Hand-over after the visit to the catering-equipment supplier

They lease machines to restaurants and service them with their own fitters. They want a self-driving robot that carries dishes from kitchen to table on three open trays, about 150 a year.

**Load.** 15 kg in all, and any one tray may carry all of it. Each tray takes a 350 mm round service tray, with 260 mm clear height over the lower two. The top tray is no higher than 1050 mm.

**Room.** It turns on the spot in a 700 mm aisle. Height is at most 1400 mm, and mass at most 70 kg, for two people and a van.

**Driving.** 0.8 m/s fully loaded, on floors sloping up to 2 degrees and over 10 mm door sills. From that speed it stops within 0.5 m on wet tile. It must notice people, chair legs and downward steps in time. An emergency stop to ISO 13850 is needed within easy reach. Staff choose the table on the robot itself.

**Power.** 24 V and 200 W rated drive power, as the rest of their fleet. Six hours' running, then recharged within five.

**Docks.** These are already installed. Two sprung contacts stand 20 mm proud of the dock, 117 and 139 mm above the floor, and give 8 A. The robot may arrive 35 mm off to either side.

**Surroundings.** Indoors, with spilled drinks and daily wet wiping. No cable may be within a guest's reach.

**Service.** Their fitters change a battery or a drive wheel on site with hand tools.

**Cost.** Works cost of 4,500 euros at most, tooling included over three years.

**Us.** We machine, cut, fold, weld, print and assemble in house. Our regular suppliers cast, forge, mould plastics and rubber, form sheet, extrude, wind springs, coat, and make circuit boards.

---

**A tall load on a small circle**

The 700 mm aisle comes first. I put the drive axle across the middle of the base, so that the robot turns about its own centre. The base is a rounded rectangle with bowed sides, 518 by 570 mm over its rubber skirt. Its farthest point lies 306 mm from the centre, so it sweeps a circle of 612 mm. With the axle on the line of the rear castors, 180 mm back, the front corners would sweep about 940 mm. That rules out the simpler layout with two drive wheels and one row of castors. I need castors at both ends, four in all.

The robot will weigh about 60 kg, so I size the drive for 75 kg. Accelerating at 0.5 m/s² takes 37.5 N, the 2 degree slope 26 N and rolling 15 N. That is 78 N, or 78 × 0.085 / 2 = 3.3 N m at each 170 mm wheel.

Geared motors in line with the axle are the usual answer. Between the tyres I have 344 mm, though, and the battery takes 180 of it. The 82 mm left on each side is too short for a 100 W motor with its gearbox. A hub motor needs under 70 mm there, for its axle, clamp and lead. Two of 100 W give 5 N m rated and 13 N m peak each, and 1.2 m/s at full speed. At worst the loaded robot stands on its two drive wheels alone, on a crest. Each tyre then carries 75 × 9.81 / 2 = 368 N, 29 mm outboard of the axle's clamp. That bends the hollow axle, 17 mm round and 14 mm over its flats, with 10.7 N m, or about 27 MPa.

**Grip without lifting the castors**

Six wheels on a rigid chassis would leave a drive wheel hanging in the first dip. Each hub motor is therefore clamped in a milled aluminium carrier. This slides 10 mm up and down on two upright steel posts, under two coil springs.

The springs must press hard enough for grip, yet never carry the chassis off its castors. I make them long and soft: 105 mm free, 58 mm fitted, 80 N each. At the upper stop the four give 4 × 97 = 388 N, against about 530 N of sprung weight, so the castors stay down. On a level floor, with the wheels' own weight, the tyres press with about 382 N. At a friction of 0.25 for wet tile that is 95 N of grip, more than the 78 N needed. But friction in the guides can take a quarter of it. The 71 N left will hold the speed up a wet slope, which takes 26 + 15 = 41 N, but not gain it at 0.5 m/s².

The price is side stability, since what presses on the tyres comes off the castors. I put the castors as far out as they can swivel inside the body, at 144 and 180 mm from the centre.

**A slot to see through, and a mast above it**

A lidar on top of the robot would look over chair legs. One buried in the front would lose its side view. I put it in a 28 mm slot round the whole base, about 230 mm above the floor. Everything above then stands on six slim pillars. The two that stand in its field hide about 4 degrees each. A depth camera looks forward and up, two ultrasonic pairs cover the near front, and two edge sensors watch the floor about 750 mm ahead of the front castors. Four drop sensors look down through the floor plate.

For the trays, one rear column would leave the front free. But a 5 mm aluminium tray 428 mm long, held at one end with 150 N spread over it, droops by about 5 mm. Held at both ends it sags 0.5 mm. So I use two uprights, front and rear, and leave both sides open for the waiter. The trays stand at 278, 612 and 946 mm. Folded brackets carry them. The top pair point their legs down, because pointing up their screws would meet the column's end at 965 mm. The lowest pair point up, because the deck cover lies 6 mm below the tray.

Each upright is held by four M6 screws through a 10 mm deck plate. A sideways push of 100 N at the screen puts 100 × 0.92 = 92 N m on the column's foot, which is about 530 N on the outermost screw. The pillars stand in line over the bolts of the castor bridges, so what reaches them runs straight down and the shells carry nothing. The front column has no pillar under it, since that would stand in the lidar's view. The deck plate carries it about 120 mm ahead of the front pair.

The head sits on the front column, with its glass leaning back 25 degrees. The stop button is on the neck below it, at 1042 mm. The neck is white, and the standard asks for yellow behind the button, so a yellow plate 40 mm across is clamped under the switch's collar.

**What 150 a year allows**

The cost aim decides the processes. Floor plate, castor bridges, middle plate and deck plate are laser-cut flats, then drilled, tapped or countersunk, with no tool to pay for. Brackets are 2 mm sheet with one bend radius, and pressed-in nuts where a screw needs a thread. Both uprights come from one aluminium extrusion, whose screw ports serve deck plate and neck alike.

Injection tools for body shells half a metre across would eat the budget. Front shell, rear shell and deck cover are thermoformed from 3 mm ABS and routed, which asks for draft and round edges. The hood at the rear post's foot and the post's cap are printed and painted. The hood is plastic because the antennas lie in it.

Three pieces do earn a mould. The skirt is rubber with a flange and a lip. The head's halves carry bosses, seats and the glass's rebate on shapes that formed sheet cannot hold.

Bought in are motors, castors, battery, motor driver, computer, sensors, display, glass and switches.

**Leads, spills and the dock**

The head's harness crosses the slot in a plastic duct and climbs inside the front column, through a notch hidden by the deck cover. The motor leads hang in a free span that follows the suspension, and turn at three diameters. The duct stands 3 mm above the deck plate, rubber closes the cover round both uprights, and foam seals lidar and duct. A folded housing over each wheel keeps its spray off the boards.

At the rear, two nickel-plated brass bars sit in a plastic panel at the dock's two heights. They are 96 mm long, so that a contact 35 mm off centre still lands. Their faces lie 7 mm inside the skirt's rear, within the dock's 20 mm reach.

**Building and mending it**

The floor plate is the datum. Skirt, posts, carriers and springs go on first, then the two bridges with castors and electronics already on them. Middle plate, slot parts, deck with uprights, trays and head follow upward. Wheels and battery then go in from below, and the two shells come last. A shell comes off with four screws to reach the plugs. Four clamp screws then free a wheel, which drops through the floor plate, and four more release the battery in its cradle.

**Check against the brief**

- 15 kg on any tray: met. With 150 N and half the tray's weight on one bracket's edge, its tab bears 162 × 26 / 40.7 = 103 MPa through the screw holes, against 140 for the sheet's yield.
- Service tray: met, on 414 by 428 mm. Clear height: met, 324 mm under the screw ends and 299 mm at the top brackets' tabs, close to the uprights. Top tray: met, 951 mm.
- Aisle: 612 mm as drawn, to be checked again with the wider base. Height: met, 1270 mm. Mass: about 60 kg as drawn, to be checked again with ballast, brakes and larger castors.
- 0.8 m/s and 2 degrees: met on torque, to be tested on wet tile. Ballast can bring the loaded robot to 85 kg, which takes 78 × 85 / 75 = 88 N, or 3.8 N m against 5 rated. Of the 95 N of wet grip that leaves only 7 N, and with the guides' friction it is 17 N short. Either the springs must press harder or the robot must start more gently on wet slopes.
- Sills: missed from rest, to be tested at working speed. From rest with 15 kg aboard I estimate 220 N, about what dry tyres give, and friction in the guides can take a quarter of that. That leaves 165 N, so a robot halted at a sill can't start over it. It needs larger castor wheels, whose size has to be worked out with the ballast aboard, since that rests on them. They take more room to swivel and more height under the bridges. Sills are to be taken at working speed.
- Stopping: to be tested. At 1.5 m/s² it takes 0.21 m, and on 95 N of wet grip about 0.29 m at 85 kg. Down a wet 2 degree slope, with 71 N of grip, only 71 - 29 + 17 = 59 N slows it, and it takes about 0.46 m. That leaves hardly any time to react, so stronger springs have to be worked out together with the ballast.
- Noticing people, chair legs and steps: to be tested.
- ISO 13850: missed on a slope. The button latches, has two contacts and stands before a yellow plate, but the stopped robot can creep there until each drive wheel has a brake. Easy reach: met, at 1042 mm, where the standard advises 600 to 1700.
- Choosing the table on the robot: met, on the touch screen.
- 24 V and 200 W: met. Six hours: to be tested; 720 Wh at an estimated 100 W gives 7.2 hours, and holding the wheel brakes off may take 720 / 6 - 100 = 20 W at most. Recharging: 30 Ah / 8 A = 3.8 hours, to be tested with the last, slower part of the charge.
- Docks: met, in height, length and reach.
- Spills and daily wet wiping: to be tested, also at the vents beside the rear panel. Cables: met, none shows outside.
- Service with hand tools: met, with the robot on a stand.
- Works cost: not costed; it has to be added up before release, with the tooling spread over 450 robots. Laser-cut flats, one extrusion and formed shells serve it; the moulds for head and skirt weigh on it, and so will brakes, ballast and larger castors.

Two weak spots remain, and neither can stay. An empty robot begins to rock at about 35 N of side push at the top tray and goes over at about 110 N, by estimate. Castors and drive wheels must stand farther apart in a wider base, with ballast low in it. How much has to be worked out and proved by a tipping test; it shares the 88 mm left in the aisle with the larger castors, and the 10 kg left in the mass with castors and brakes.

And there is no friction brake: without power the shorted motors let it creep on a slope, so it must be parked on a level floor. An emergency stop can still leave it on a slope, so each drive wheel needs a spring-applied brake that holds it there, at some cost in money and room. It must also let go by hand, so that a robot with a flat battery can be wheeled away.

Open points, not yet in the model that follows:

- Wider base with ballast and stronger springs, and wheel brakes: no release without them.
- Larger castor wheels: they hold it up too, since the base is drawn round them.

design.py (build123d, millimetres) builds the pieces and their assembly, and ends with product, the parts list, where each made piece names the folder of its shop programs. Its other words: bodies: what moves as one, the first standing still; joins: how the copies of a body hold; joints: a tree, each at 0 in the pose drawn; holds_by: the pair that keeps a setting, or hand, or load; stops: copies that meet at the end of a range; rolls: how it runs on the floor; springs: their two ends; cables: drawn only; order: each copy with the way it comes from, and how far; show: about six seconds of the product at work; along: threaded on before the wire is fixed; carries: the load of its use; yearly: how many are made in a year; spec: the ratings, loads, sizes and flows of such a product; drives: what moves each axis; tools: tool points with their payload. Part 1 of 3:

FILE: design.py
"""Three-tray restaurant delivery robot. It faces -y; the drive axle lies along x over the origin; +x is its left."""

import functools
import math

from build123d import *


# Base in plan: four bowed sides, four round corners. "Out" is an offset from this line.
BODY_W, BODY_L, BOW_R, CORNER_R = 488, 540, 750, 150
CLEAR = {3: 3.4, 4: 4.5, 5: 5.5, 6: 6.6, 8: 9}  # clearance holes
SINK = 2.24  # countersink over thread diameter, ISO 10642
STANDOFF_D, CLINCH_D = {3: 4.2, 4: 7.1}, 5.4  # holes for self-clinching standoffs and M4 nuts
KEY_FLAT = 0.8  # the flat on a panel switch's or socket's thread, which keeps it from turning

# Chassis
FLOOR_Z, STEEL_T, FLOOR_OUT = 38, 6, 6
FLOOR_TOP = FLOOR_Z + STEEL_T
BRIDGE_Z, BRIDGE_FROM, BRIDGE_OUT = 90, 104, -14
BRIDGE_TOP = BRIDGE_Z + STEEL_T
MIDDLE_Z, DECK_Z, ALLOY_T, DECK_T = 204, 244, 5, 10
MIDDLE_TOP, DECK_PLATE_TOP = MIDDLE_Z + ALLOY_T, DECK_Z + DECK_T
MIDDLE_OUT, MIDDLE_NOSE, DECK_PLATE_OUT = -10, -244, -7
STACKS = [(190, 118), (-190, 118), (66, 222), (-66, 222)]  # spacer, bridge and pillar on one bolt; rear half
ALL_STACKS = [(x, -y) for x, y in STACKS] + STACKS
NOSE_STACKS = ALL_STACKS[2:4]  # they end at the middle plate, under the lidar's view
UPPER_PILLARS = [spot for spot in ALL_STACKS if spot not in NOSE_STACKS]  # the others go on to the deck; the lidar masks 4 degrees for each front one
PILLAR_AF, PILLAR_THREAD, PILLAR_STUD, RELIEF_D, RELIEF_L, SPACER_D = 13, 15, 16, 4.6, 2.5, 14
DUCT_AT, DUCT_D, DUCT_SPIGOT, DUCT_BORE, DUCT_LIP = (0, -118), 34, 30, 25, 3
SHEET_T, SHEET_R = 2, 2  # all bent brackets

# Drive wheels and suspension
WHEEL_D, WHEEL_W, TRACK, RIM_D = 170, 46, 390, 140
AXLE_Z = WHEEL_D / 2
AXLE_D, AXLE_AF, AXLE_BORE, AXLE_END = 17, 14, 8, 127
POST_X, POST_Y, POST_D, POST_L, POST_THREAD = 149, 36, 11.8, MIDDLE_Z - FLOOR_TOP, 16
POST_HOLE, POST_FIT, POST_SPIGOT, POST_AF, POST_FLATS, WASHER_T = 9, 0.03, 5.5, 10, 12, 1.6
RETAINER_D, RETAINER_T, GROOVE_W = 9, 1.1, 1.15  # DIN 6799
CARRIER_W, CARRIER_L, CARRIER_H, CARRIER_Z, CARRIER_R = 34, 100, 48, 58, 5
CLAMP_L, CLAMP_T, CLAMP_GAP, CLAMP_SCREWS = 44, 10, 1, [(x, y) for x in (-9, 9) for y in (-15, 15)]
POCKET_L, POCKET_H = CLAMP_L + 2, AXLE_Z - AXLE_AF / 2 + CLAMP_GAP - CARRIER_Z
SLOT_W, SLOT_H, CLAMP_THREAD = AXLE_D + 0.2, AXLE_Z + AXLE_AF / 2 - CARRIER_Z, 12
BUSH_D, BUSH_BORE, BUSH_TIGHT, BUSH_FLANGE, BUSH_SPIGOT = 16, 12, 0.09, 3, 4
SEAT_D, SEAT_T, TRAVEL, BUMP_T = 24, 4, 10, 4
SPRING_D, SPRING_WIRE, SPRING_COILS, SPRING_FREE, SPRING_L = 22, 2, 12, 105, 58  # long and soft: 80 N each as fitted, 63 at the droop stop, 97 at the bump stop; the castors carry the rest
SPRING_Z = CARRIER_Z + CARRIER_H + BUSH_FLANGE
SLEEVE_L, RETAINER_Z = SPRING_L - BUSH_SPIGOT - TRAVEL, SPRING_Z + SPRING_L + SEAT_T
POSTS = [(s * POST_X, y) for s in (1, -1) for y in (-POST_Y, POST_Y)]
CLIP_X, CLIP_Y, CLIP_TAB, CLIP_R, MOTOR_LEAD = 113, 98, 10, 4.7, 7  # the motor leads hang from the middle plate
LEAD_RISE, LEAD_NOTCH_W = AXLE_END - 3 * MOTOR_LEAD, 24  # each lead turns upward here; a notch in floor plate and cradle lets it pass with its wheel
LEAD_NOTCH_X = LEAD_RISE - MOTOR_LEAD / 2 - 1.5

# Wheel housings, open toward the shells
HOUSING_T, HOUSING_R, HOUSING_RELIEF, HOUSING_GAP = 1, 1, 1.5, 0.3
HOUSING_IN, HOUSING_OUT, HOUSING_Y, HOUSING_TOP, HUB_SLOT = 168, 232, 93, 188, 50
HOUSING_FOOT_X, HOUSING_FOOT_Y, HOUSING_STEP, HOUSING_HOLES = 221, 109, 7, [(x, y) for x in (180, 212) for y in (-102, 102)]
HOUSING_SCREWS = [(s * x, y) for s in (1, -1) for x, y in HOUSING_HOLES]

# Castors, as far out in the corners as they can swivel
CASTOR_X, CASTOR_Y, CASTOR_D, CASTOR_W, TRAIL, CASTOR_OPENING, CASTOR_T = 144, 180, 65, 46, 20, 118, 4
CASTORS = [(s * CASTOR_X, t * CASTOR_Y) for t in (-1, 1) for s in (1, -1)]
CASTOR_HOLES = [(x, y) for x in (-32, 32) for y in (-20, 20)]

# Battery, strapped to a cradle that is screwed under the floor plate
BATTERY_W, BATTERY_L, BATTERY_H, MAT_T, MAT_SQUEEZE = 180, 190, 138, 6, 2
BATTERY_Z = FLOOR_Z + MAT_T - MAT_SQUEEZE
BATTERY_TOP = BATTERY_Z + BATTERY_H
STRAP_W, STRAP_L, STRAP_Y, STRAP_SCREW_X, CRADLE_W, CRADLE_H = 25, 220, 55, 102, 236, 30
STRAP_SCREWS = [(x, y) for y in (-STRAP_Y, STRAP_Y) for x in (-STRAP_SCREW_X, STRAP_SCREW_X)]
CRADLE_SCREWS = [(x, y) for y in (-82, 82) for x in (-106, 106)]

# Skirt, shells, lidar gap and deck
SKIRT_OUT, SKIRT_Z, SKIRT_TOP, SKIRT_ROUND, SKIRT_FLANGE, SKIRT_IN, SKIRT_SCREW_OUT = 15, 30, 67, 11, 5, -14, -8.5
SHELL_Z, SHELL_WALL, SHELL_OUT, SHELL_DRAFT, SHELL_EDGE = SKIRT_TOP, 3, 1, 1, 5
SHELL_TOP = MIDDLE_TOP + SHELL_WALL + 1
SHELL_RIM, SHELL_SEAM, SHELL_HOLE, SHELL_SCREWS = -30, 1, 5, [(y, up) for y in (-12, 12) for up in (25, 115)]  # the halves meet at the sides
SIDE_BRACKET_W, SIDE_BRACKET_SCREWS = 40, [(222, -10), (222, 10)]
SHORT_STANDOFF = 10  # under slot liner and motor driver, and in the skirt's flange, whose squeeze it limits
LINER_Z, LINER_T, LINER_OUT = MIDDLE_Z + SHORT_STANDOFF, 2, -7
GAP_SEAL_T, GAP_SEAL_W, UPRIGHT_SEAL_T, UPRIGHT_SEAL_W, SEAL_TIGHT = 7, 8, 2, 3.5, 0.3  # against spills
LINER_SCREWS = [(s * x, y) for x, y in ((44, -160), (130, -200), (196, 0), (130, 200)) for s in (1, -1)] + [(0, 0)]
DECK_TOP, DECK_WALL, DECK_OUT, DECK_DRAFT, DECK_EDGE = 272, 3, 0.5, 2, 4.5
DECK_FORMED = 2.7  # what forming leaves of the wall round the uprights
DECK_SCREWS = [(x, y) for y in (-130, 130) for x in (-160, 160)]  # under the bottom tray
RECESS_FOOT, RECESS_TILT, RECESS_BACK, RECESS_SIDE = (0, -269, 171), 30, (0, -252.5, 199), (54, -267.5, 173)
WINDOW_L, WINDOW_H, WINDOW_UP, WINDOW_LIP, WINDOW_FLANGE, WINDOW_BEVEL = 80, 18, 15.5, 2.5, 1.5, 1.5
SENSOR_HOLE, EDGE_HOLE = 18, 14
SONAR_PAIRS, SONAR_PITCH, BEZEL_H, BEZEL_T = [(118, 108), (-118, 108)], 26, 25, 1.2  # x, z
FLOOR_SENSOR, EDGE_SENSORS = (0, 139), [(102, 182), (-102, 182)]
FLOOR_AIM, FLOOR_SUNK = 15, 1.5  # it looks down by 15 degrees, at the floor 520 ahead
EDGE_AIM, EDGE_TURN, EDGE_WELL, EDGE_D = 17.5, 25, 6, 9  # they look down and out, at the floor 750 ahead of the castors and beside the skirt
CLIFF_SENSORS = [(x, y) for y in (-237, 237) for x in (92, -92)]  # through the floor plate, beyond both rows of castors

# Sensors and electronics in the base
LIDAR_Y, LIDAR_W, LIDAR_Z, LIDAR_BODY, LIDAR_HEAD, LIDAR_H, LIDAR_HOLE = -182, 60, 160, 42, 54, 80, 58
LIDAR_SCREWS = [(x, y) for x in (-20, 20) for y in (-20, 20)]
SEAT_LEG_X, SEAT_SCREWS = 35, [(x, y) for x in (-48, 48) for y in (-18, 18)]
CAMERA_L, CAMERA_H, CAMERA_FACE, CAMERA_SCREW_X = 90, 25, 6, 22.5
CAMERA_BRACKET_Y, CAMERA_BRACKET_W, GROMMET_D, GROMMET_Z, CAMERA_FOOT_SCREWS = -241, 64, 16, 141, [(-22, -220), (22, -220)]
PCB_T, PCB_R, PCB_Z, STANDOFF_L = 1.6, 3, BRIDGE_Z + 12, 12
COMPUTER_AT, CONTROL_AT, SMALL_PCB = (102, -160), (-102, -160), (80, 100)
POWER_AT, POWER_PCB, PCB_MARGIN, POWER_PROPS, FUSE_AT = (78, 158), (184, 100), 4.5, [(26, 20), (-5.5, -45.5), (-54, -2), (-48, -45.5)], (46, 40)
DRIVER_AT, DRIVER_Z, DRIVER_SIZE, DRIVER_HOLES = (-97, 157), BRIDGE_Z + SHORT_STANDOFF, (150, 97, 31), [(x, y) for x in (-71, 71) for y in (-34, 34)]
RESISTOR_AT, RESISTOR_L, RESISTOR_W, RESISTOR_FOOT, RESISTOR_LUG, RESISTOR_HOLES = (-114, 222), 50, 16, 2, 10, [(-20, -10.7), (20, 10.7)]
POWER_PLUGS = {
    "battery": (70, 32), "switch": (16, 34), "driver": (-50, 32), "resistor": (-72, 38), "bars": (83, -16), "socket": (83, 2), "left": (-52, -15), "right": (-52, -32),
    "computer": (54, -42), "lidar": (41, -42), "head": (28, -42), "control": (10.5, -42), "stop": (-16, -42), "halt": (-33.5, -42), "release": (-30, -33), "inhibit": (-62, -44),
}
PLUG_PEGS = [(-10.73, 1.85), (10.73, 1.85)]  # Molex Mini-Fit Sr
CONTROL_PLUGS = {
    "power": (-16, 42), "can": (4, 42), "battery": (20, 42), "computer": (33, 22), "floor": (33, -4), "dock": (-34, -0.5), "cliff 3": (-34, -14.5), "cliff 4": (-34, -27),
    "cliff 2": (-20, -33), "cliff 1": (-7, -33), "edge 2": (6, -33), "edge 1": (19, -33),
    "sonar 1": (33, -24), "sonar 2": (16, -42), "sonar 3": (0, -42), "sonar 4": (-16, -42),
}
COMPUTER_PLUGS = {"power": (24, 41), "lidar": (5, 39), "head": (-14, 39), "control": (-31, 22), "antenna 1": (-31, 8), "antenna 2": (-31, -1), "camera": (-31, -22)}
DRIVER_PLUGS = {"power": (54, 24), "left": (48, -30), "right": (-16, -30), "can": (-42, -30), "halt": (54, -4)}

# Rear panel with the charging bars
PANEL_W, PANEL_H, PANEL_T, PANEL_R, PANEL_Y, PANEL_Z = 172, 80, 10, 8, 260, 143
PANEL_SCREWS = [(x, z) for x in (-78, 78) for z in (-31, 31)]
PANEL_FOOT_SCREWS = [(-35, 245), (35, 245)]
BAR_L, BAR_W, BAR_H, BAR_SUNK, BAR_SCREW_X, BAR_THREAD, BAR_ROUND, BAR_ROWS = 96, 10, 10, 2, 36, 6, 3, (-26, -4)
BAR_SCREWS = [(x, y) for y in BAR_ROWS for x in (-BAR_SCREW_X, BAR_SCREW_X)]
TERMINAL_D, TERMINAL_HOLE, TERMINAL_PROUD, TERMINAL_THREAD = 9, 9.5, 1, 9  # each bar's boss, which reaches through the panel to its lug
TERMINAL_L = PANEL_T - BAR_SUNK + TERMINAL_PROUD
LUG_T, LUG_REACH, LUG_H = 0.8, 8, 8
SWITCH_AT, SWITCH_D, DOCK_SENSOR_AT = (-28, 19), 20, (0, 19)
SOCKET_AT, SOCKET_D, SOCKET_THREAD, SOCKET_WELL, SOCKET_PANEL = (-56, 19), 16, 8, 26, 3  # GX16
RELEASE_AT, RELEASE_D, RELEASE_THREAD, RELEASE_WELL, RELEASE_BODY, RELEASE_L = (28, 19), 16, 7, 30, 28, 44  # the brake release, a cam switch
RELEASE_SHAFT, KNOB_D, KNOB_H, KNOB_TIGHT = 6, 22, 9, 0.08

# Uprights: one extrusion for the column and the rear post
UPRIGHT_W, UPRIGHT_D, UPRIGHT_Y, UPRIGHT_WALL = 110, 42, 218, 2.5
BEVEL_W, BEVEL_D, BEVEL_R, UPRIGHT_R = 21, 17, 10, 5
PORTS, PORT_D, PORT_THREAD = [(24, 10), (-24, 10), (43, 24), (-43, 24)], 5, 22  # from the outer face
NOTCH_W, NOTCH_H, NOTCH_R = 24, 13, 4  # in the column's foot, under the deck cover: an RJ45 plug passes
OUTER_Y, UPRIGHT_Z, NECK_Z, POST_TOP = UPRIGHT_Y + UPRIGHT_D, DECK_PLATE_TOP, 965, 950
CAP_SCREW_DOWN, COVER_GAP = 12, 0.7
HOOD_W, HOOD_H, HOOD_R, HOOD_Y, HOOD_OUT, HOOD_WALL = 284, 60, 46, 230, -5, 2.5
HOOD_SCREWS, ANTENNA_HOLES = [(72, 246), (-72, 246)], [(100, 242), (-100, 242)]

# Trays
TRAY_W, TRAY_L, TRAY_R, TRAY_EDGE, TRAY_Z, TRAY_PITCH = 414, 428, 45, 1.5, 278, 334
TRAY_LEVELS = [TRAY_Z + k * TRAY_PITCH for k in range(3)]
BRACKET_L, BRACKET_FLANGE, BRACKET_LEG, BRACKET_HOLE_X, BRACKET_HOLE_Z = 260, 26, 15, 120, 10
TAB_W, TAB_H, TAB_SCREW_X, TAB_SCREW_Z, TRAY_SCREW_X, TRAY_SCREW_IN, TRAY_FLOAT = 72, 30, 24, 21, 36, 17, 1
BRACKET_LEVELS = [(TRAY_LEVELS[0] - SHEET_T, 1), (TRAY_LEVELS[1] - SHEET_T, 1), (TRAY_LEVELS[2], -1)]  # the top pair points down
TRAY_SCREWS = [(x, s * (UPRIGHT_Y - TRAY_SCREW_IN)) for s in (-1, 1) for x in (-TRAY_SCREW_X, TRAY_SCREW_X)]

# Head
HEAD_TILT, HEAD_WALL, HEAD_DRAFT, GLASS_AT = 25, 2.5, 1, (0, -239, 1177.5)
GLASS_W, GLASS_H, GLASS_R, GLASS_T, TAPE_T, TAPE_W = 268, 198, 57, 3, 1, 6
REBATE, GLASS_PLAY, FRAME_BACK = GLASS_T + TAPE_T, 0.3, GLASS_T + TAPE_T + HEAD_WALL
DISPLAY_W, DISPLAY_H, DISPLAY_T = 229, 149, 5
SEAM, SEAM_END = [(-238, NECK_Z - 60), (-238, 1020, 60), (-242, 1045, 60), (-248, 1065, 60), (-256, 1085, 10)], -253  # y, z, radius
HEAD_ROWS = [  # front y, z; back y, z; half width; bevel across, deep; bevel radius; back radius
    (-OUTER_Y, NECK_Z, -UPRIGHT_Y, NECK_Z, UPRIGHT_W / 2, BEVEL_W, BEVEL_D, BEVEL_R, UPRIGHT_R),
    (-259.5, 986, -217.5, 996, 58, 22, 18, 12, 7),
    (-261, 1007, -216, 1034, 64, 24, 21, 17, 12),
    (-262.5, 1025.5, -208, 1080, 77, 27, 28, 26, 22),
    (-263.5, 1041.5, -194, 1135, 95.5, 31, 34.5, 38, 36),
    (-265, 1056, -177, 1188, 114.5, 35, 37.5, 48, 48),
    (-267, 1067, -170, 1230, 128.5, 37, 38, 55, 56),
    (-270, 1074, -174, 1251, 134.5, 36.5, 37, 59, 58),
    (-275, 1079.5, -183, 1263, 136.6, 36, 36, 60, 60),
]
RIM_ROW = (-103, 102, 137, 36, 36, 60, 60)  # the last section, flush with the glass: its lower and upper edge on the face, then as above
ROOM_ROWS = [  # the room inside each section, from the half width on; it lies further in where the neck flares
    (52.5, 19.5, 15.5, 7.5, 2.5),
    (55.5, 21, 17, 8.5, 4.5),
    (61.5, 22.5, 20, 14, 10),
    (74, 25.5, 27.5, 25, 19),
    (91.5, 28.5, 33.5, 37.5, 32),
    (110, 32.5, 37, 48, 42.5),
    (125, 35, 39.5, 55.5, 50.5),
    (132, 32.5, 40, 57, 56),
    (134, 29, 40, 58, 58),
    (135, 35, 32, 56, 56),
]
BUTTON_Z, BUTTON_Y, BUTTON_HOLE, BUTTON_PANEL, BUTTON_TRAVEL = 1042, -270, 16, 3, 3
BUTTON_SPACER = 6  # lifts the nut out of its boss, into a spanner's reach
STOP_PLATE_D, STOP_PLATE_T = 40, 1  # the yellow behind the stop button, clamped under the switch's collar
EYE_Z, EYE_Y, EYE_HOLE, EYE_PAD, EYE_SCREW_X = 999, -271, 18, -255, 13.5
NECK_GAP, NECK_PLAY, NECK_TOP = 0.4, 0.3, NECK_Z + STEEL_T  # over the column's end, and round the neck plate
SPINE_Y, SPINE_W, SPINE_FRONT, SPINE_FLANGES, SPINE_TOP, SPINE_TOP_W = -226, 70, -250, 1068, 1153, 76  # head bracket
NECK_SCREWS, NAPE_SCREWS = [[(x, z) for z in rows for x in (24, -24)] for rows in ((1008, 1058), (1028, 1100))]  # x, z
NECK_STANDOFF, NECK_STUD, NECK_THREAD = 20, 6, 9  # between bracket and bosses, to keep the mould's cores short
CROWN_SCREWS, CROWN_Y, CROWN_COLLAR = [(70, 1251), (-70, 1251)], -188, 2
SCREEN_PCB, SCREEN_PCB_Z, SCREEN_STANDOFF, SCREEN_HOLES = (100, 70), 1112, 8, [(x, z) for x in (-30, 30) for z in (-30.5, 30.5)]
SPEAKERS, SPEAKER_Y, SPEAKER_D, SPEAKER_T, MIC_AT, MIC_Y, MIC_D = [(44, 1195), (-44, 1195)], -185, 36, 9, (0, 1228), -177, 9.7
HARNESS_Y, HARNESS, GRIP_T = -244, {"data": (-6, 5), "stop": (0, 4), "power": (6, 4)}, 3  # x and diameter of each lead in the column
BOSS_D = 10


def leaning(origin, tilt):
    """A face that looks forward and leans back: x across, y up the face, z out of it."""
    return Plane(origin, (1, 0, 0), (0, -math.cos(math.radians(tilt)), math.sin(math.radians(tilt))))


FACE = leaning(GLASS_AT, HEAD_TILT)
FACET = leaning(leaning(RECESS_FOOT, RECESS_TILT).from_local_coords((0, WINDOW_UP, 0)), RECESS_TILT)
PANEL = Plane((0, PANEL_Y, PANEL_Z), (-1, 0, 0), (0, 1, 0))
UP, DOWN, FORE, AFT = (0, 0, 1), (0, 0, -1), (0, -1, 0), (0, 1, 0)
LOW, HIGH = (Align.CENTER, Align.CENTER, Align.MIN), (Align.CENTER, Align.CENTER, Align.MAX)


# ---------------------------------------------------------------- sketches and bodies that pieces share


def rounded(corners):
    """A closed outline through (x, y) or (x, y, radius) corners."""
    spots, edges = [], []
    for k, (x, y, *r) in enumerate(corners):
        here = Vector(x, y)
        if not r:
            spots.append([here])
            continue
        back, on = ((Vector(*corners[i % len(corners)][:2]) - here).normalized() for i in (k - 1, k + 1))
        half = math.radians(back.get_angle(on)) / 2
        leg = r[0] / math.tan(half)
        spots.append([here + back * leg, here + (back + on).normalized() * (r[0] / math.sin(half) - r[0]), here + on * leg])
    for spot, after in zip(spots, spots[1:] + spots[:1]):
        if len(spot) == 3:
            edges.append(Edge.make_three_point_arc(*spot))
        if (after[0] - spot[-1]).length > 1e-6:
            edges.append(Edge.make_line(spot[-1], after[0]))
    face = Face(Wire(edges))
    return face if face.normal_at().Z > 0 else -face


def both_sides(half):
    """The corners of an outline that is symmetric about x = 0, from those of its +x half."""
    return half + [(-x, *rest) for x, *rest in half[::-1]]


def strip(path, thickness=SHEET_T, radius=SHEET_R):
    """The edge view of a bent bracket whose middle runs through path."""
    ways = [(Vector(b) - Vector(a)).normalized() for a, b in zip(path, path[1:])]
    sides = []
    for side in (1, -1):
        corners = []
        for k, spot in enumerate(path):
            a, b = ways[max(k - 1, 0)], ways[min(k, len(ways) - 1)]
            p = Vector(spot) + Vector(-(a + b).Y, (a + b).X) * (side * thickness / 2 / (1 + a.dot(b)))
            turn = a.cross(b).Z * side
            corners.append((p.X, p.Y) if abs(turn) < 1e-9 else (p.X, p.Y, radius + thickness * (turn < 0)))
        sides += corners[::side]
    return rounded(sides)


def revolved(profile):
    """A half section (radius, z), ready to revolve about z."""
    return Plane.XZ * rounded(profile)


def keyed(d, play=0.0):
    """A round of diameter d with a flat at +y, grown by play."""
    with BuildSketch() as outline:
        Circle(d / 2 + play)
        with Locations((0, d / 2 - KEY_FLAT + play)):
            Rectangle(d, d, align=(Align.CENTER, Align.MIN), mode=Mode.SUBTRACT)
        fillet(outline.vertices().group_by(Axis.Y)[-1], 4.2)
    return outline.face()


def turned(profile):
    with BuildPart() as part:
        revolve(revolved(profile))
    return part.part


SIDE_CENTRE, END_CENTRE = Vector(BODY_W / 2 - BOW_R, 0), Vector(0, BODY_L / 2 - BOW_R)
CHORD = END_CENTRE - SIDE_CENTRE
CORNER_CENTRE = SIDE_CENTRE + CHORD / 2 + Vector(-CHORD.Y, CHORD.X).normalized() * math.sqrt((BOW_R - CORNER_R) ** 2 - CHORD.length**2 / 4)


def plan(out=0.0, z=0.0):
    """The base's outline at height z, grown by out."""
    a, b = (CORNER_CENTRE + (CORNER_CENTRE - c).normalized() * (CORNER_R + out) for c in (SIDE_CENTRE, END_CENTRE))
    mid = CORNER_CENTRE + ((a + b) / 2 - CORNER_CENTRE).normalized() * (CORNER_R + out)
    flip = lambda p, sx, sy: Vector(p.X * sx, p.Y * sy, z)
    arcs = [[flip(p, sx, sy) for p in (a, mid, b)] for sx in (1, -1) for sy in (1, -1)]
    arcs += [[flip(a, s, -1), Vector(s * (BODY_W / 2 + out), 0, z), flip(a, s, 1)] for s in (1, -1)]
    arcs += [[flip(b, -1, s), Vector(0, s * (BODY_L / 2 + out), z), flip(b, 1, s)] for s in (1, -1)]
    face = Face(Wire([Edge.make_three_point_arc(*arc) for arc in arcs]))
    return face if face.normal_at().Z > 0 else -face


def on_front(x, out):
    """The point of the outline's front half at x, and the way out there."""
    bow = abs(x) < (CORNER_CENTRE - END_CENTRE).normalized().X * (BOW_R + out)
    centre, r = (END_CENTRE, BOW_R + out) if bow else (CORNER_CENTRE, CORNER_R + out)
    across = (abs(x) - centre.X) / r
    way = Vector(math.copysign(across, x), -math.sqrt(1 - across**2))
    return Vector(x, way.Y * r - centre.Y), way


def on_shell(x, z):
    """The plane that touches the front shell at x and z."""
    slope = math.tan(math.radians(SHELL_DRAFT))
    spot, way = on_front(x, SHELL_OUT - (z - SHELL_Z) * slope)
    return Plane((spot.X, spot.Y, z), (-way.Y, way.X, 0), (way.X, way.Y, slope))


SONARS = [on_shell(*spot).location * Pos(math.copysign(SONAR_PITCH / 2, spot[0]) * s, 0, -0.3) for spot in SONAR_PAIRS for s in (1, -1)]
FLOOR_AIMED = Rot(FLOOR_AIM + SHELL_DRAFT, 0, 0) * Pos(0, 0, -FLOOR_SUNK)  # the floor sensor in its sleeve
EDGE_PORTS = [on_shell(x, z).location * Rot(0, 0, math.copysign(EDGE_TURN, x)) for x, z in EDGE_SENSORS]
EDGE_AIMED = Rot(EDGE_AIM, 0, 0)
EDGE_SUNK = EDGE_AIMED * Pos(0, 0, -EDGE_WELL)  # an edge sensor, at the bottom of its sleeve's well

# Fixings of the skirt and the shells
SKIRT_SIDE_Y = 40
SKIRT_SPOTS = [(x, on_front(x, SKIRT_SCREW_OUT)[0].Y) for x in (45, 216)] + [(SIDE_CENTRE.X + math.sqrt((BOW_R + SKIRT_SCREW_OUT) ** 2 - SKIRT_SIDE_Y**2), -SKIRT_SIDE_Y)]
SKIRT_SCREWS = [(s * x, t * y) for x, y in SKIRT_SPOTS for s in (1, -1) for t in (1, -1)]
BOTH_SIDES = [Rot(0, 0, 0), Rot(0, 0, 180)]
SIDE_BOW = 0.35  # how far the shells bow away from a flat side bracket
SIDE = Plane((BODY_W / 2 + SHELL_OUT - SHELL_WALL - SIDE_BOW, 0, SHELL_Z), AFT, (1, 0, math.tan(math.radians(SHELL_DRAFT))))  # the bracket's outer face
SHELL_FIXINGS = [side * SIDE.location * Pos(*spot) for side in BOTH_SIDES for spot in SHELL_SCREWS]
SIDE_SCREWS = [(s * x, y) for s in (1, -1) for x, y in SIDE_BRACKET_SCREWS]
CLIP_SCREWS = [(s * (CLIP_X + CLIP_TAB), CLIP_Y) for s in (1, -1)]


def side_x(z, depth):
    """The x that lies depth behind a side bracket's outer face, at height z."""
    return SIDE.origin.X - depth - (z - SHELL_Z) * math.tan(math.radians(SHELL_DRAFT))


def shifted(spots, by):
    return [(x + by[0], y + by[1]) for x, y in spots]


def pcb_holes(size, at=(0, 0)):
    return shifted([(s * (size[0] / 2 - PCB_MARGIN), t * (size[1] / 2 - PCB_MARGIN)) for s in (-1, 1) for t in (-1, 1)], at)


POWER_HOLES = pcb_holes(POWER_PCB) + POWER_PROPS


def at(spot, way=UP):
    """A place whose z points along way."""
    return Location(Plane(spot, z_dir=way))


def upright_section(half=UPRIGHT_W / 2, deep=UPRIGHT_D, across=BEVEL_W, bevel=BEVEL_D, r=BEVEL_R, back=UPRIGHT_R, inset=0.0):
    """The bevelled section of the uprights and the neck: outer face on y = 0, inner face on y = deep."""
    side = math.hypot(across, bevel)
    corners = [(half - across - inset * (side - across) / bevel, inset, r - inset), (half - inset, bevel + inset * (side - bevel) / across, r - inset), (half - inset, deep - inset, back - inset)]
    return rounded(both_sides(corners))


def column_place(z):
    return Pos(0, -OUTER_Y, z)


def post_place(z):
    return Pos(0, OUTER_Y, z) * Rot(0, 0, 180)


# ---------------------------------------------------------------- chassis


def make_floor_plate():
    """The guide posts' holes are reamed in one jig, and their seats are masked from the coat."""
    with BuildPart() as plate:
        with BuildSketch():
            add(plan(FLOOR_OUT))
            with Locations(*CASTORS):
                Circle(CASTOR_OPENING / 2, mode=Mode.SUBTRACT)
            inboard, outboard, end, clamp = TRACK / 2 - WHEEL_W / 2 - 6, TRACK / 2 + WHEEL_W / 2 + 6, WHEEL_D / 2 + 3, POCKET_L / 2
            lead_notch = [(LEAD_NOTCH_X, LEAD_NOTCH_W / 2, 4), (AXLE_END - 3, LEAD_NOTCH_W / 2, 4)]
            wheel = [*lead_notch, (AXLE_END - 3, clamp, 4), (inboard, clamp, 4), (inboard, end, 8), (outboard, end, 8)]  # wheel, axle, lead and clamp drop through it
            notch = [(side_x(FLOOR_TOP, SHEET_T) - 0.3, SIDE_BRACKET_W / 2 + 1, 1), (BODY_W, SIDE_BRACKET_W / 2 + 1)]  # backs the side bracket's lower end
            for half in (wheel, notch):
                add([side * rounded(half + [(x, -y, *r) for x, y, *r in half[::-1]]) for side in BOTH_SIDES], mode=Mode.SUBTRACT)
            wide, long, feet, strap = BATTERY_W / 2 + 3, BATTERY_L / 2 + 4.5, STRAP_L / 2 + 3, STRAP_W / 2 + 2.5
            feet_notches = [corner for y in (-STRAP_Y, STRAP_Y) for corner in ((wide, y - strap, 4), (feet, y - strap, 3), (feet, y + strap, 3), (wide, y + strap, 4))]
            add(rounded(both_sides([(wide, -long, 6), *feet_notches, (wide, long, 6)])), mode=Mode.SUBTRACT)  # the strapped battery's way in
            for spots, d in ((ALL_STACKS, CLEAR[6]), (POSTS, POST_HOLE), (CLIFF_SENSORS, SENSOR_HOLE), (CRADLE_SCREWS, 5), (HOUSING_SCREWS, 4), (SKIRT_SCREWS, STANDOFF_D[3])):
                with Locations(*spots):
                    Circle(d / 2, mode=Mode.SUBTRACT)
        extrude(amount=STEEL_T)
    return plate.part


def bridge(side, holes):
    """The raised mount of one row of castors, which is the shelf for the electronics too."""
    with BuildPart() as plate:
        with BuildSketch() as outline:
            add(plan(BRIDGE_OUT))
            with Locations((0, side * (BRIDGE_FROM + BODY_L / 2))):
                Rectangle(BODY_W, BODY_L, mode=Mode.INTERSECT)
            fillet([v for v in outline.vertices() if abs(abs(v.Y) - BRIDGE_FROM) < 0.01], 8)
            castor_screws = [spot for x, y in CASTORS if y * side > 0 for spot in shifted(CASTOR_HOLES, (x, y))]
            for spots, d in [([(x, side * y) for x, y in STACKS], CLEAR[6]), (castor_screws, 6), *holes]:
                with Locations(*spots):
                    Circle(d / 2, mode=Mode.SUBTRACT)
        extrude(amount=STEEL_T)
    return plate.part


def make_front_bridge():
    return bridge(-1, [(pcb_holes(SMALL_PCB, COMPUTER_AT) + pcb_holes(SMALL_PCB, CONTROL_AT), STANDOFF_D[3]), (shifted(SEAT_SCREWS, (0, LIDAR_Y)) + CAMERA_FOOT_SCREWS, 4)])


def make_rear_bridge():
    return bridge(1, [(shifted(POWER_HOLES, POWER_AT), STANDOFF_D[3]), (shifted(DRIVER_HOLES, DRIVER_AT), STANDOFF_D[4]), (PANEL_FOOT_SCREWS, 4), (shifted(RESISTOR_HOLES, RESISTOR_AT), 3)])


def make_middle_plate():
    with BuildPart() as plate:
        with BuildSketch():
            add(plan(MIDDLE_OUT))
            with Locations((0, MIDDLE_NOSE + BODY_L / 2)):
                Rectangle(BODY_W, BODY_L, mode=Mode.INTERSECT)
            for spots, d in (([(0, LIDAR_Y)], LIDAR_HOLE), ([DUCT_AT], DUCT_SPIGOT + 0.4), (ALL_STACKS + POSTS, CLEAR[6]), (LINER_SCREWS, STANDOFF_D[4]), (SIDE_SCREWS + CLIP_SCREWS, 4)):
                with Locations(*spots):
                    Circle(d / 2, mode=Mode.SUBTRACT)
        extrude(amount=ALLOY_T)
    return plate.part


UPRIGHT_SCREWS = [(x, s * (OUTER_Y - y)) for s in (-1, 1) for x, y in PORTS]


def make_deck_plate():
    """Both uprights are bolted straight onto it; its countersinks place them."""
    with BuildPart() as plate:
        with BuildSketch():
            add(plan(DECK_PLATE_OUT))
            for spots, d in (([DUCT_AT], DUCT_SPIGOT + 0.4), (UPPER_PILLARS, CLEAR[6]), (DECK_SCREWS, STANDOFF_D[4])):
                with Locations(*spots):
                    Circle(d / 2, mode=Mode.SUBTRACT)
        extrude(amount=DECK_T)
        with Locations(*[at((x, y, 0), DOWN) for x, y in UPRIGHT_SCREWS]):
            CounterSinkHole(CLEAR[6] / 2, 6 * SINK / 2, counter_sink_angle=90)
    return plate.part


def make_bridge_spacer():
    with BuildPart() as spacer:
        Cylinder(SPACER_D / 2, BRIDGE_Z - FLOOR_TOP, align=LOW)
        chamfer(spacer.edges().filter_by(GeomType.CIRCLE), 0.5)
        Hole(CLEAR[6] / 2)
    return spacer.part


def tapped(d, pitch, depth):
    """The half section of a blind tapped hole that goes down from z = 0, with the tap drill's run-on and point."""
    core, floor = (d - pitch) / 2, depth + 3 * pitch
    return revolved([(0, 0), (d / 2, 0), (d / 2, -depth), (core, -depth), (core, -floor), (0, -floor - 0.6 * core)])


def pillar(length, stud=0):
    with BuildPart() as part:
        with BuildSketch():
            RegularPolygon(PILLAR_AF / 2, 6, major_radius=False)
        extrude(amount=length)
        flat = PILLAR_AF / 2
        revolve(revolved([(0, 0), (flat - 0.2, 0), (flat + 1.3, 1.5), (flat + 1.3, length - 1.5), (flat - 0.2, length), (0, length)]), mode=Mode.INTERSECT)
        revolve(at((0, 0, length)) * tapped(6, 1, PILLAR_THREAD), mode=Mode.SUBTRACT)
        if stud:
            revolve(revolved([(0, 0), (RELIEF_D / 2, 0), (RELIEF_D / 2, -RELIEF_L), (3, -RELIEF_L), (3, 0.7 - stud), (2.3, -stud), (0, -stud)]))
        else:
            revolve(at((0, 0, 0), DOWN) * tapped(6, 1, PILLAR_THREAD), mode=Mode.SUBTRACT)
    return part.part


def make_lower_pillar():
    return pillar(MIDDLE_Z - BRIDGE_TOP)


def make_upper_pillar():
    """Its stud clamps the middle plate on the lower pillar, so that the deck stands on the floor plate in one line."""
    return pillar(DECK_Z - MIDDLE_TOP, PILLAR_STUD)


def make_harness_duct():
    """Caught between the middle and deck plates; it takes the head's harness across the lidar gap, and its lip keeps spills out."""
    top, shoulder, spigot, bore = DECK_PLATE_TOP + DUCT_LIP - MIDDLE_Z, DECK_Z - MIDDLE_Z - 0.1, DUCT_SPIGOT / 2, DUCT_BORE / 2
    with BuildPart() as duct:
        revolve(revolved([(bore, 0), (spigot - 0.5, 0), (spigot, 0.5), (spigot, ALLOY_T), (DUCT_D / 2, ALLOY_T), (DUCT_D / 2, shoulder), (spigot, shoulder), (spigot, top - 0.5), (spigot - 0.5, top), (bore, top)]))
    return duct.part


# ---------------------------------------------------------------- suspension


def make_wheel_carrier():
    with BuildPart() as carrier:
        with BuildSketch():
            RectangleRounded(CARRIER_W, CARRIER_L, CARRIER_R)
            with Locations((0, POST_Y), (0, -POST_Y)):
                Circle(BUSH_D / 2, mode=Mode.SUBTRACT)
        extrude(amount=CARRIER_H)
        chamfer([e for e in carrier.edges().group_by(Axis.Z)[-1].filter_by(GeomType.CIRCLE) if e.is_closed], 0.5)
        Box(CARRIER_W, POCKET_L, POCKET_H, align=LOW, mode=Mode.SUBTRACT)
        Box(CARRIER_W, SLOT_W, SLOT_H, align=LOW, mode=Mode.SUBTRACT)  # the axle's upper flat bears on its roof
        for x, y in CLAMP_SCREWS:
            revolve(at((x, y, POCKET_H), DOWN) * tapped(5, 0.8, CLAMP_THREAD), Axis((x, y, 0), UP), mode=Mode.SUBTRACT)
    return carrier.part


def make_axle_clamp():
    with BuildPart() as clamp:
        with BuildSketch():
            RectangleRounded(CARRIER_W - 0.4, CLAMP_L, 3)
            with Locations(*CLAMP_SCREWS):
                Circle(CLEAR[5] / 2, mode=Mode.SUBTRACT)
        extrude(amount=CLAMP_T)
    return clamp.part


def make_guide_post():
    """Its spigot stands in the floor plate and its top is screwed to the middle plate; a spanner holds it by the flats."""
    r, spigot, groove = POST_D / 2, (POST_HOLE - POST_FIT) / 2, RETAINER_Z - FLOOR_TOP
    with BuildPart() as post:
        revolve(revolved([(0, -POST_SPIGOT), (spigot - 0.5, -POST_SPIGOT), (spigot, 0.5 - POST_SPIGOT), (spigot, 0), (r, 0), (r, POST_L - 0.5), (r - 0.5, POST_L), (0, POST_L)]))
        add(ring(POST_D + 1, RETAINER_D, GROOVE_W, groove), mode=Mode.SUBTRACT)
        for end in (at((0, 0, POST_L)), at((0, 0, -POST_SPIGOT), DOWN)):
            revolve(end * tapped(6, 1, POST_THREAD), mode=Mode.SUBTRACT)
        with Locations(*[(0, s * (POST_AF / 2 + 1), POST_L) for s in (1, -1)]):
            Box(POST_D, 2, POST_FLATS, align=HIGH, mode=Mode.SUBTRACT)
    return post.part


def make_guide_bush():
    """Pressed into the carrier, which closes its bore to a greased running fit of 0.1; the spring stands on its flange and keeps it in."""
    r, top = (BUSH_D + BUSH_TIGHT) / 2, CARRIER_H + BUSH_FLANGE
    with BuildPart() as bush:
        revolve(revolved([(BUSH_BORE / 2, 0), (r - 0.5, 0), (r, 1), (r, CARRIER_H), (SEAT_D / 2, CARRIER_H), (SEAT_D / 2, top), (BUSH_D / 2, top), (BUSH_D / 2, top + BUSH_SPIGOT), (BUSH_BORE / 2, top + BUSH_SPIGOT)]))
        chamfer(bush.edges().group_by(Axis.Z)[0].sort_by(SortBy.RADIUS)[0], 0.5)
    return bush.part


def make_spring_seat():
    """The spring's upper seat, under the post's retaining clip; its sleeve is the bump stop."""
    with BuildPart() as seat:
        revolve(revolved([(BUSH_BORE / 2, -SLEEVE_L), (BUSH_D / 2 - 0.5, -SLEEVE_L), (BUSH_D / 2, 0.5 - SLEEVE_L), (BUSH_D / 2, 0), (SEAT_D / 2, 0), (SEAT_D / 2, SEAT_T), (BUSH_BORE / 2, SEAT_T)]))
    return seat.part


def ring(outer, inner, height, z=0.0):
    with BuildPart() as part:
        with BuildSketch(Plane.XY.offset(z)):
            Circle(outer / 2)
            Circle(inner / 2, mode=Mode.SUBTRACT)
        extrude(amount=height)
    return part.part


def make_spring():
    """The room that its coils take up."""
    return ring(SPRING_D, SPRING_D - 2 * SPRING_WIRE, SPRING_L)


def make_droop_ring():
    """Self-adhesive rubber, on the floor plate round each post."""
    return ring(SEAT_D, BUSH_BORE, BUMP_T)


# ---------------------------------------------------------------- bent brackets

HALF_T = SHEET_T / 2
CRADLE_PATH = [(-BATTERY_L / 2 - 1.5, CRADLE_H), (-BATTERY_L / 2 - 1.5, HALF_T), (BATTERY_L / 2 + 1.5, HALF_T), (BATTERY_L / 2 + 1.5, CRADLE_H)]


def hat(leg, foot, height):
    return [(-foot, HALF_T), (-leg, HALF_T), (-leg, height - HALF_T), (leg, height - HALF_T), (leg, HALF_T), (foot, HALF_T)]


STRAP_PATH = hat(BATTERY_W / 2 + 1.5, STRAP_L / 2, BATTERY_TOP + SHEET_T - FLOOR_Z)
SEAT_PATH = hat(SEAT_LEG_X, 55, LIDAR_Z - BRIDGE_TOP)


def kink(plane, depth, y):
    """Where an upright web at y runs into a plate that lies depth behind a leaning face."""
    spot = plane.from_local_coords((0, 0, -depth))
    return (y, spot.Z + (y - spot.Y) * plane.y_dir.Z / plane.y_dir.Y)


def edge_on(plane, up, depth):
    spot = plane.from_local_coords((0, up, -depth))
    return (spot.Y, spot.Z)


CAMERA_BACK = CAMERA_FACE + CAMERA_H
CAMERA_PATH = [(-213.5, BRIDGE_TOP + HALF_T), (CAMERA_BRACKET_Y, BRIDGE_TOP + HALF_T), kink(FACET, CAMERA_BACK + HALF_T, CAMERA_BRACKET_Y), edge_on(FACET, 10, CAMERA_BACK + HALF_T)]
PANEL_PATH = [(237, BRIDGE_TOP + HALF_T), (PANEL_Y - HALF_T, BRIDGE_TOP + HALF_T), (PANEL_Y - HALF_T, PANEL_Z + PANEL_H / 2 + 2)]
SPINE_PATH = both_sides([(SPINE_W / 2 - HALF_T, SPINE_FRONT), (SPINE_W / 2 - HALF_T, SPINE_Y)])
SCREEN_SCREWS = shifted(SCREEN_HOLES, (0, SCREEN_PCB_Z))
SIDE_PATH = [(214, MIDDLE_Z - HALF_T), *((side_x(z, HALF_T), z) for z in (MIDDLE_Z - HALF_T, FLOOR_Z + 1))]
BRACKET_PATH = [(BRACKET_FLANGE, HALF_T), (HALF_T, HALF_T), (HALF_T, TAB_H)]


def make_battery_cradle():
    with BuildPart() as cradle:
        extrude(Plane.YZ * strip(CRADLE_PATH), CRADLE_W / 2, both=True)
        with BuildSketch():
            Rectangle(BATTERY_W - 10, 2 * BATTERY_L)
            RectangleRounded(CRADLE_W, BATTERY_L - 8, 8)
            with Locations((CRADLE_W / 2, 0), (-CRADLE_W / 2, 0)):
                RectangleRounded(CRADLE_W - 2 * LEAD_NOTCH_X + 2, LEAD_NOTCH_W + 2, 5, mode=Mode.SUBTRACT)
        extrude(amount=CRADLE_H, mode=Mode.INTERSECT)
        for spots, d in ((STRAP_SCREWS, CLINCH_D), (CRADLE_SCREWS, CLEAR[5] + 0.5)):
            with Locations(*spots):
                Hole(d / 2)
    return cradle.part


def make_battery_strap():
    with BuildPart() as strap:
        extrude(Plane.XZ * strip(STRAP_PATH), STRAP_W / 2, both=True)
        with Locations((STRAP_SCREW_X, 0), (-STRAP_SCREW_X, 0)):
            Hole(CLEAR[5] / 2)
    return strap.part


def make_battery_mat():
    """Closed-cell foam, which the straps squeeze by a third."""
    with BuildPart() as mat:
        with BuildSketch():
            RectangleRounded(BATTERY_W - 6, BATTERY_L - 36, 6)
            RectangleRounded(BATTERY_W - 56, BATTERY_L - 86, 6, mode=Mode.SUBTRACT)
        extrude(amount=MAT_T)
    return mat.part


def make_side_bracket():
    """Hangs from the middle plate into a notch of the floor plate, behind the shells' seam; both shells are screwed to it."""
    with BuildPart() as bracket:
        extrude(Plane.XZ * strip(SIDE_PATH), SIDE_BRACKET_W / 2, both=True)
        with Locations(*[(x, y, MIDDLE_Z) for x, y in SIDE_BRACKET_SCREWS]):
            Cylinder(CLEAR[4] / 2, 8, mode=Mode.SUBTRACT)
        with Locations(SIDE), Locations(*SHELL_SCREWS):
            Cylinder(CLINCH_D / 2, 8, mode=Mode.SUBTRACT)
    return bracket.part


HOUSING_BEND = HOUSING_T + HOUSING_R
HOUSING_LOW, HOUSING_LAP = FLOOR_TOP + HOUSING_BEND, HOUSING_IN + HOUSING_BEND + HOUSING_RELIEF

def make_wheel_housing():
    """A folded box over the tyre: it keeps what the tread throws from the boards and the guide posts, and drains through the wheel's opening."""
    half, relief = HOUSING_T / 2, HOUSING_BEND + HOUSING_RELIEF
    wall, end, roof, sole = HOUSING_IN + half, HOUSING_Y - half, HOUSING_TOP - half, FLOOR_TOP + half
    section = lambda *path: strip(path, HOUSING_T, HOUSING_R)
    with BuildPart() as housing:
        extrude(Plane.XY.offset(HOUSING_LOW) * section((HOUSING_OUT, -end), (wall, -end), (wall, end), (HOUSING_OUT, end)), HOUSING_TOP - relief - HOUSING_LOW, dir=UP)
        extrude(Plane.XZ * section((wall, HOUSING_LOW), (wall, roof), (HOUSING_OUT, roof)), HOUSING_Y - relief, both=True)
        with BuildSketch(Plane.YZ.offset(HOUSING_LAP)):  # the roof laps over both ends
            with Locations((0, roof)):
                Rectangle(2 * HOUSING_Y, HOUSING_T)
            with Locations(*[(y, HOUSING_TOP - HOUSING_T - HOUSING_GAP) for y in (-end, end)]):
                Rectangle(HOUSING_T, relief, align=(Align.CENTER, Align.MAX))
        extrude(amount=HOUSING_OUT - HOUSING_LAP)
        for s in (1, -1):
            extrude(Plane.YZ.offset(HOUSING_LAP) * section((s * end, HOUSING_LOW + 1), (s * end, sole), (s * HOUSING_FOOT_Y, sole)), HOUSING_FOOT_X - HOUSING_LAP, dir=(1, 0, 0))
        with Locations((HOUSING_FOOT_X, 0, FLOOR_TOP)):  # a step over the skirt's flange
            Box(HOUSING_OUT, 2 * HOUSING_Y, HOUSING_STEP, align=(Align.MIN, Align.CENTER, Align.MIN), mode=Mode.SUBTRACT)
        with BuildSketch(Plane.YZ.offset(wall)):  # the hub's way in, and its travel
            SlotCenterToCenter(2 * (AXLE_Z + TRAVEL), HUB_SLOT, rotation=90)
        extrude(amount=HOUSING_T, both=True, mode=Mode.SUBTRACT)
        with Locations(*[(x, y, sole) for x, y in HOUSING_HOLES]):
            Cylinder(CLEAR[4] / 2, 2 * HOUSING_T, mode=Mode.SUBTRACT)
    return housing.part


def make_lidar_seat():
    with BuildPart() as seat:
        extrude(Plane.XZ * strip(SEAT_PATH), LIDAR_W / 2, both=True)
        with Locations(*SEAT_SCREWS):
            Hole(CLEAR[4] / 2)
        with Locations(*LIDAR_SCREWS):
            Hole(CLEAR[3] / 2)
    return seat.part


def make_camera_bracket():
    with BuildPart() as bracket:
        extrude(Plane.YZ * strip(CAMERA_PATH), CAMERA_BRACKET_W / 2, both=True)
        with Locations(*[(x, y, BRIDGE_TOP) for x, y in CAMERA_FOOT_SCREWS]):
            Cylinder(CLEAR[4] / 2, 8, mode=Mode.SUBTRACT)
        with Locations(FACET.offset(-CAMERA_BACK)), Locations((CAMERA_SCREW_X, 0), (-CAMERA_SCREW_X, 0)):
            Cylinder(CLEAR[3] / 2, 8, mode=Mode.SUBTRACT)
        with Locations(at((0, CAMERA_BRACKET_Y, GROMMET_Z), FORE)):
            Cylinder(GROMMET_D / 2, 8, mode=Mode.SUBTRACT)  # for the floor sensor's lead
    return bracket.part


def make_panel_bracket():
    with BuildPart() as bracket:
        extrude(Plane.YZ * strip(PANEL_PATH), PANEL_W / 2, both=True)
        with BuildSketch(PANEL):
            RectangleRounded(PANEL_W - 32, PANEL_H - 12, 6)
            with Locations(*PANEL_SCREWS):
                Circle(CLINCH_D / 2)
        extrude(amount=-SHEET_T, mode=Mode.SUBTRACT)
        with Locations(*[(x, y, BRIDGE_TOP) for x, y in PANEL_FOOT_SCREWS]):
            Cylinder(CLEAR[4] / 2, 8, mode=Mode.SUBTRACT)
    return bracket.part


def make_neck_plate():
    """Bolted on the column's end; its rim is the spigot for both halves of the head."""
    with BuildPart() as plate:
        with BuildSketch():
            add(upright_section(inset=HEAD_WALL + NECK_PLAY))
            with Locations(*PORTS):
                Circle(CLEAR[6] / 2, mode=Mode.SUBTRACT)
            with Locations((0, OUTER_Y + HARNESS_Y)):
                RectangleRounded(26, 16, 5, mode=Mode.SUBTRACT)  # harness
        extrude(amount=STEEL_T)
    return plate.part


def make_head_bracket():
    """A channel, welded on the neck plate; its web goes on up to carry the screen board."""
    web, relief = SPINE_W / 2 - SHEET_T - SHEET_R - 1, SPINE_FLANGES + 2 * SHEET_T
    with BuildPart() as bracket:
        extrude(Plane.XY.offset(NECK_TOP) * strip(SPINE_PATH), SPINE_FLANGES - NECK_TOP, dir=UP)
        with BuildSketch(Plane.XZ.offset(-SPINE_Y)):
            add(rounded(both_sides([(web, SPINE_FLANGES), (web, relief, SHEET_T), (SPINE_TOP_W / 2, relief, 3), (SPINE_TOP_W / 2, SPINE_TOP, 6)])))
        extrude(amount=HALF_T, both=True)
        with BuildSketch(Plane.XZ.offset(-SPINE_Y)):
            for spots, d in ((NECK_SCREWS, CLEAR[4]), (NAPE_SCREWS, CLINCH_D), (SCREEN_SCREWS, STANDOFF_D[3])):
                with Locations(*spots):
                    Circle(d / 2)
        extrude(amount=SHEET_T, both=True, mode=Mode.SUBTRACT)
    return bracket.part


def make_harness_grip():
    """Self-adhesive rubber over the neck plate's window: it carries the leads and keeps them off the steel. They go in by the slits."""
    with BuildPart() as grip:
        with BuildSketch():
            RectangleRounded(34, 22, 3)
            for x, d in HARNESS.values():
                with Locations((x, 0)):
                    Circle(d / 2 - 0.1, mode=Mode.SUBTRACT)
                    Rectangle(1, 12, align=(Align.CENTER, Align.MIN), mode=Mode.SUBTRACT)
        extrude(amount=GRIP_T)
    return grip.part


# ---------------------------------------------------------------- uprights and trays


@functools.cache
def upright_profile():
    """The extrusion: a bevelled tube with four screw ports, and two pads for the tray screws."""
    with BuildSketch() as cavity:
        add(upright_section(inset=UPRIGHT_WALL))
        for x, y in PORTS:
            with Locations((x, y)):
                Circle(PORT_D / 2 + 3, mode=Mode.SUBTRACT)
                Rectangle(4, 12, align=(Align.CENTER, Align.MAX), rotation=0 if y < BEVEL_D else math.copysign(90, x), mode=Mode.SUBTRACT)
        for s in (1, -1):
            add(Pos(s * TAB_SCREW_X, UPRIGHT_D) * rounded(both_sides([(12, 0), (5, -7, 2)])), mode=Mode.SUBTRACT)
    with BuildSketch() as profile:
        add(upright_section())
        add(cavity.sketch, mode=Mode.SUBTRACT)
        with Locations(*PORTS):
            Circle(PORT_D / 2, mode=Mode.SUBTRACT)
    return profile.face()


TAB_HOLES = [(x, UPRIGHT_D, z + way * TAB_SCREW_Z - UPRIGHT_Z) for z, way in BRACKET_LEVELS for x in (-TAB_SCREW_X, TAB_SCREW_X)]


def upright(top, head):
    length = top - UPRIGHT_Z
    with BuildPart() as part:
        extrude(upright_profile(), length, dir=UP)
        with Locations(*[(x, y, z) for x, y in PORTS for z in (0, length - PORT_THREAD)[: 1 + head]]):
            Cylinder(3, PORT_THREAD, align=LOW, mode=Mode.SUBTRACT)
        with Locations(*[at(spot, AFT) for spot in TAB_HOLES]):
            Cylinder(2.5, 16, mode=Mode.SUBTRACT)
        if head:
            with BuildSketch(Plane.XZ.offset(-UPRIGHT_D)):
                RectangleRounded(NOTCH_W, 2 * NOTCH_H, NOTCH_R)
            extrude(amount=UPRIGHT_WALL + 0.5, mode=Mode.SUBTRACT)
        else:
            with Locations(at((0, 0, length - CAP_SCREW_DOWN), FORE)):
                Cylinder(CLEAR[4] / 2, 8, mode=Mode.SUBTRACT)
    return part.part


def make_column():
    return upright(NECK_Z, True)


def make_rear_post():
    return upright(POST_TOP, False)


def make_upright_seal():
    """Self-adhesive rubber under the deck cover, tight round each upright.."""
    with BuildPart() as seal:
        with BuildSketch():
            add(upright_section(inset=-UPRIGHT_SEAL_W))
            add(upright_section(inset=SEAL_TIGHT), mode=Mode.SUBTRACT)
        extrude(amount=UPRIGHT_SEAL_T)
    return seal.part


def make_tray():
    with BuildPart() as tray:
        with BuildSketch():
            RectangleRounded(TRAY_W, TRAY_L, TRAY_R)
        extrude(amount=ALLOY_T)
        fillet(tray.edges().group_by(Axis.Z)[-1], TRAY_EDGE)
        with BuildSketch():  # countersunk slots take up the error in the uprights' distance
            with Locations(*TRAY_SCREWS):
                SlotCenterToCenter(2 * TRAY_FLOAT, CLEAR[4], rotation=90)
        extrude(amount=ALLOY_T, mode=Mode.SUBTRACT)
        chamfer([e for w in tray.faces().sort_by(Axis.Z)[-1].inner_wires() for e in w.edges()], (4 * SINK - CLEAR[4]) / 2)
    return tray.part


def make_tray_bracket():
    with BuildPart() as bracket:
        extrude(Plane.YZ * strip(BRACKET_PATH), BRACKET_L / 2, both=True)
        leg = both_sides([(BRACKET_L / 2, 0), (BRACKET_L / 2, BRACKET_LEG, 4), (TAB_W / 2, BRACKET_LEG, 3), (TAB_W / 2, TAB_H, 5)])
        extrude(Plane.XZ * rounded(leg), BRACKET_FLANGE, both=True, mode=Mode.INTERSECT)
        extrude(rounded(both_sides([(BRACKET_L / 2, 0), (BRACKET_L / 2, BRACKET_FLANGE, 4)])), TAB_H, mode=Mode.INTERSECT)
        for x, z, d in ((BRACKET_HOLE_X, BRACKET_HOLE_Z, CLEAR[4]), (TAB_SCREW_X, TAB_SCREW_Z, CLEAR[5])):
            with Locations(at((x, 0, z), AFT), at((-x, 0, z), AFT)):
                Hole(d / 2)
        with Locations((TRAY_SCREW_X, TRAY_SCREW_IN), (-TRAY_SCREW_X, TRAY_SCREW_IN)):
            Hole(CLINCH_D / 2)
    return bracket.part


def make_post_cap():
    """The post's section swung over into a half disc, with a spigot that goes into the post."""
    half = lambda inset: upright_section(inset=inset) & Pos(UPRIGHT_W, 0) * Face.make_rect(2 * UPRIGHT_W, 4 * UPRIGHT_D)
    over, inner = Axis((0, 0, 0), FORE), UPRIGHT_WALL + 0.3
    with BuildPart() as cap:
        revolve(half(0).faces(), over, 180)
        revolve(half(UPRIGHT_WALL + 1.5).faces(), over, 180, mode=Mode.SUBTRACT)
        with BuildSketch(Plane.XY.offset(6)):
            with Locations((0, UPRIGHT_D / 2)):
                RectangleRounded(22, UPRIGHT_D - 2 * inner, 2)
            with Locations((0, UPRIGHT_D / 2 + 3)):
                RectangleRounded(17, UPRIGHT_D - 2 * inner - 11, 1, mode=Mode.SUBTRACT)
        extrude(amount=-CAP_SCREW_DOWN - 14)
        with Locations(at((0, inner, -CAP_SCREW_DOWN), FORE)):
            Cylinder(2.5, 10, align=HIGH, mode=Mode.SUBTRACT)
    return cap.part


# ---------------------------------------------------------------- covers of the base, drawn at their height over the floor


def skirt_body():
    """All that the skirt's outside encloses."""
    with BuildPart() as body:
        extrude(plan(SKIRT_OUT, SKIRT_Z), SKIRT_TOP - SKIRT_Z)
        fillet(body.edges().group_by(Axis.Z)[-1], SKIRT_ROUND)
        fillet(body.edges().group_by(Axis.Z)[0], 4)
    return body.part


def make_skirt():
    with BuildPart() as skirt:
        add(skirt_body())
        extrude(plan(FLOOR_OUT + 0.5, FLOOR_TOP), -SKIRT_Z, mode=Mode.SUBTRACT)  # it laps over the floor plate's rim
        extrude(plan(SKIRT_IN, FLOOR_TOP), SKIRT_Z, mode=Mode.SUBTRACT)
        extrude(plan(SHELL_OUT - SHELL_WALL - 0.5, FLOOR_TOP + SKIRT_FLANGE), SKIRT_Z, mode=Mode.SUBTRACT)
        with Locations(*[(s * side_x(FLOOR_TOP, HALF_T), 0, FLOOR_TOP) for s in (1, -1)]):
            Box(SHEET_T + 2, SIDE_BRACKET_W + 2, SKIRT_Z, align=LOW, mode=Mode.SUBTRACT)
        with Locations(*[(x, y, FLOOR_TOP) for x, y in CASTORS]):
            Cylinder(CASTOR_OPENING / 2 - 1.5, SKIRT_FLANGE, align=LOW, mode=Mode.SUBTRACT)
        with Locations(*[(x, y, FLOOR_TOP) for x, y in SKIRT_SCREWS]):
            Cylinder(CLEAR[4] / 2, SKIRT_FLANGE, align=LOW, mode=Mode.SUBTRACT)
    return skirt.part


def recess(deeper=0.0):
    """The faceted scoop in which the depth camera's window lies."""
    x, y, z = RECESS_SIDE
    facets = [(RECESS_FOOT, FACET.z_dir), (RECESS_BACK, (0, -1, 0.2))] + [((s * x, y, z), (-s * 0.35, -0.79, 0.5)) for s in (1, -1)]
    with BuildPart() as scoop:
        with Locations((0, -BODY_L / 2, 200)):
            Box(400, 100, 120)
        for spot, way in facets:
            split(bisect_by=Plane(Vector(spot) - Vector(way).normalized() * deeper, z_dir=way))
        fillet([e for e in scoop.edges() if abs(e.center().X) < 150 and e.center().Y > -290 and 141 < e.center().Z < 259], 3 + deeper)
    return scoop.part


def tub(out, foot, top, draft, edge, wall, below):
    """A drafted body on the base's outline, less a wall; it runs on below its foot."""
    with BuildPart() as body:
        extrude(plan(out - wall + below * math.tan(math.radians(draft)), foot - below), top - foot - wall + below, taper=draft)
        fillet(body.edges().group_by(Axis.Z)[-1], max(edge - wall, 2.2))
    return body.part


def shell_body(wall=0.0, below=0.0):
    return tub(SHELL_OUT, SHELL_Z, SHELL_TOP, SHELL_DRAFT, SHELL_EDGE, wall, below) - recess(wall)


def deck_body(wall=0.0, below=0.0):
    return tub(DECK_OUT, DECK_Z, DECK_TOP, DECK_DRAFT, DECK_EDGE, wall, below)
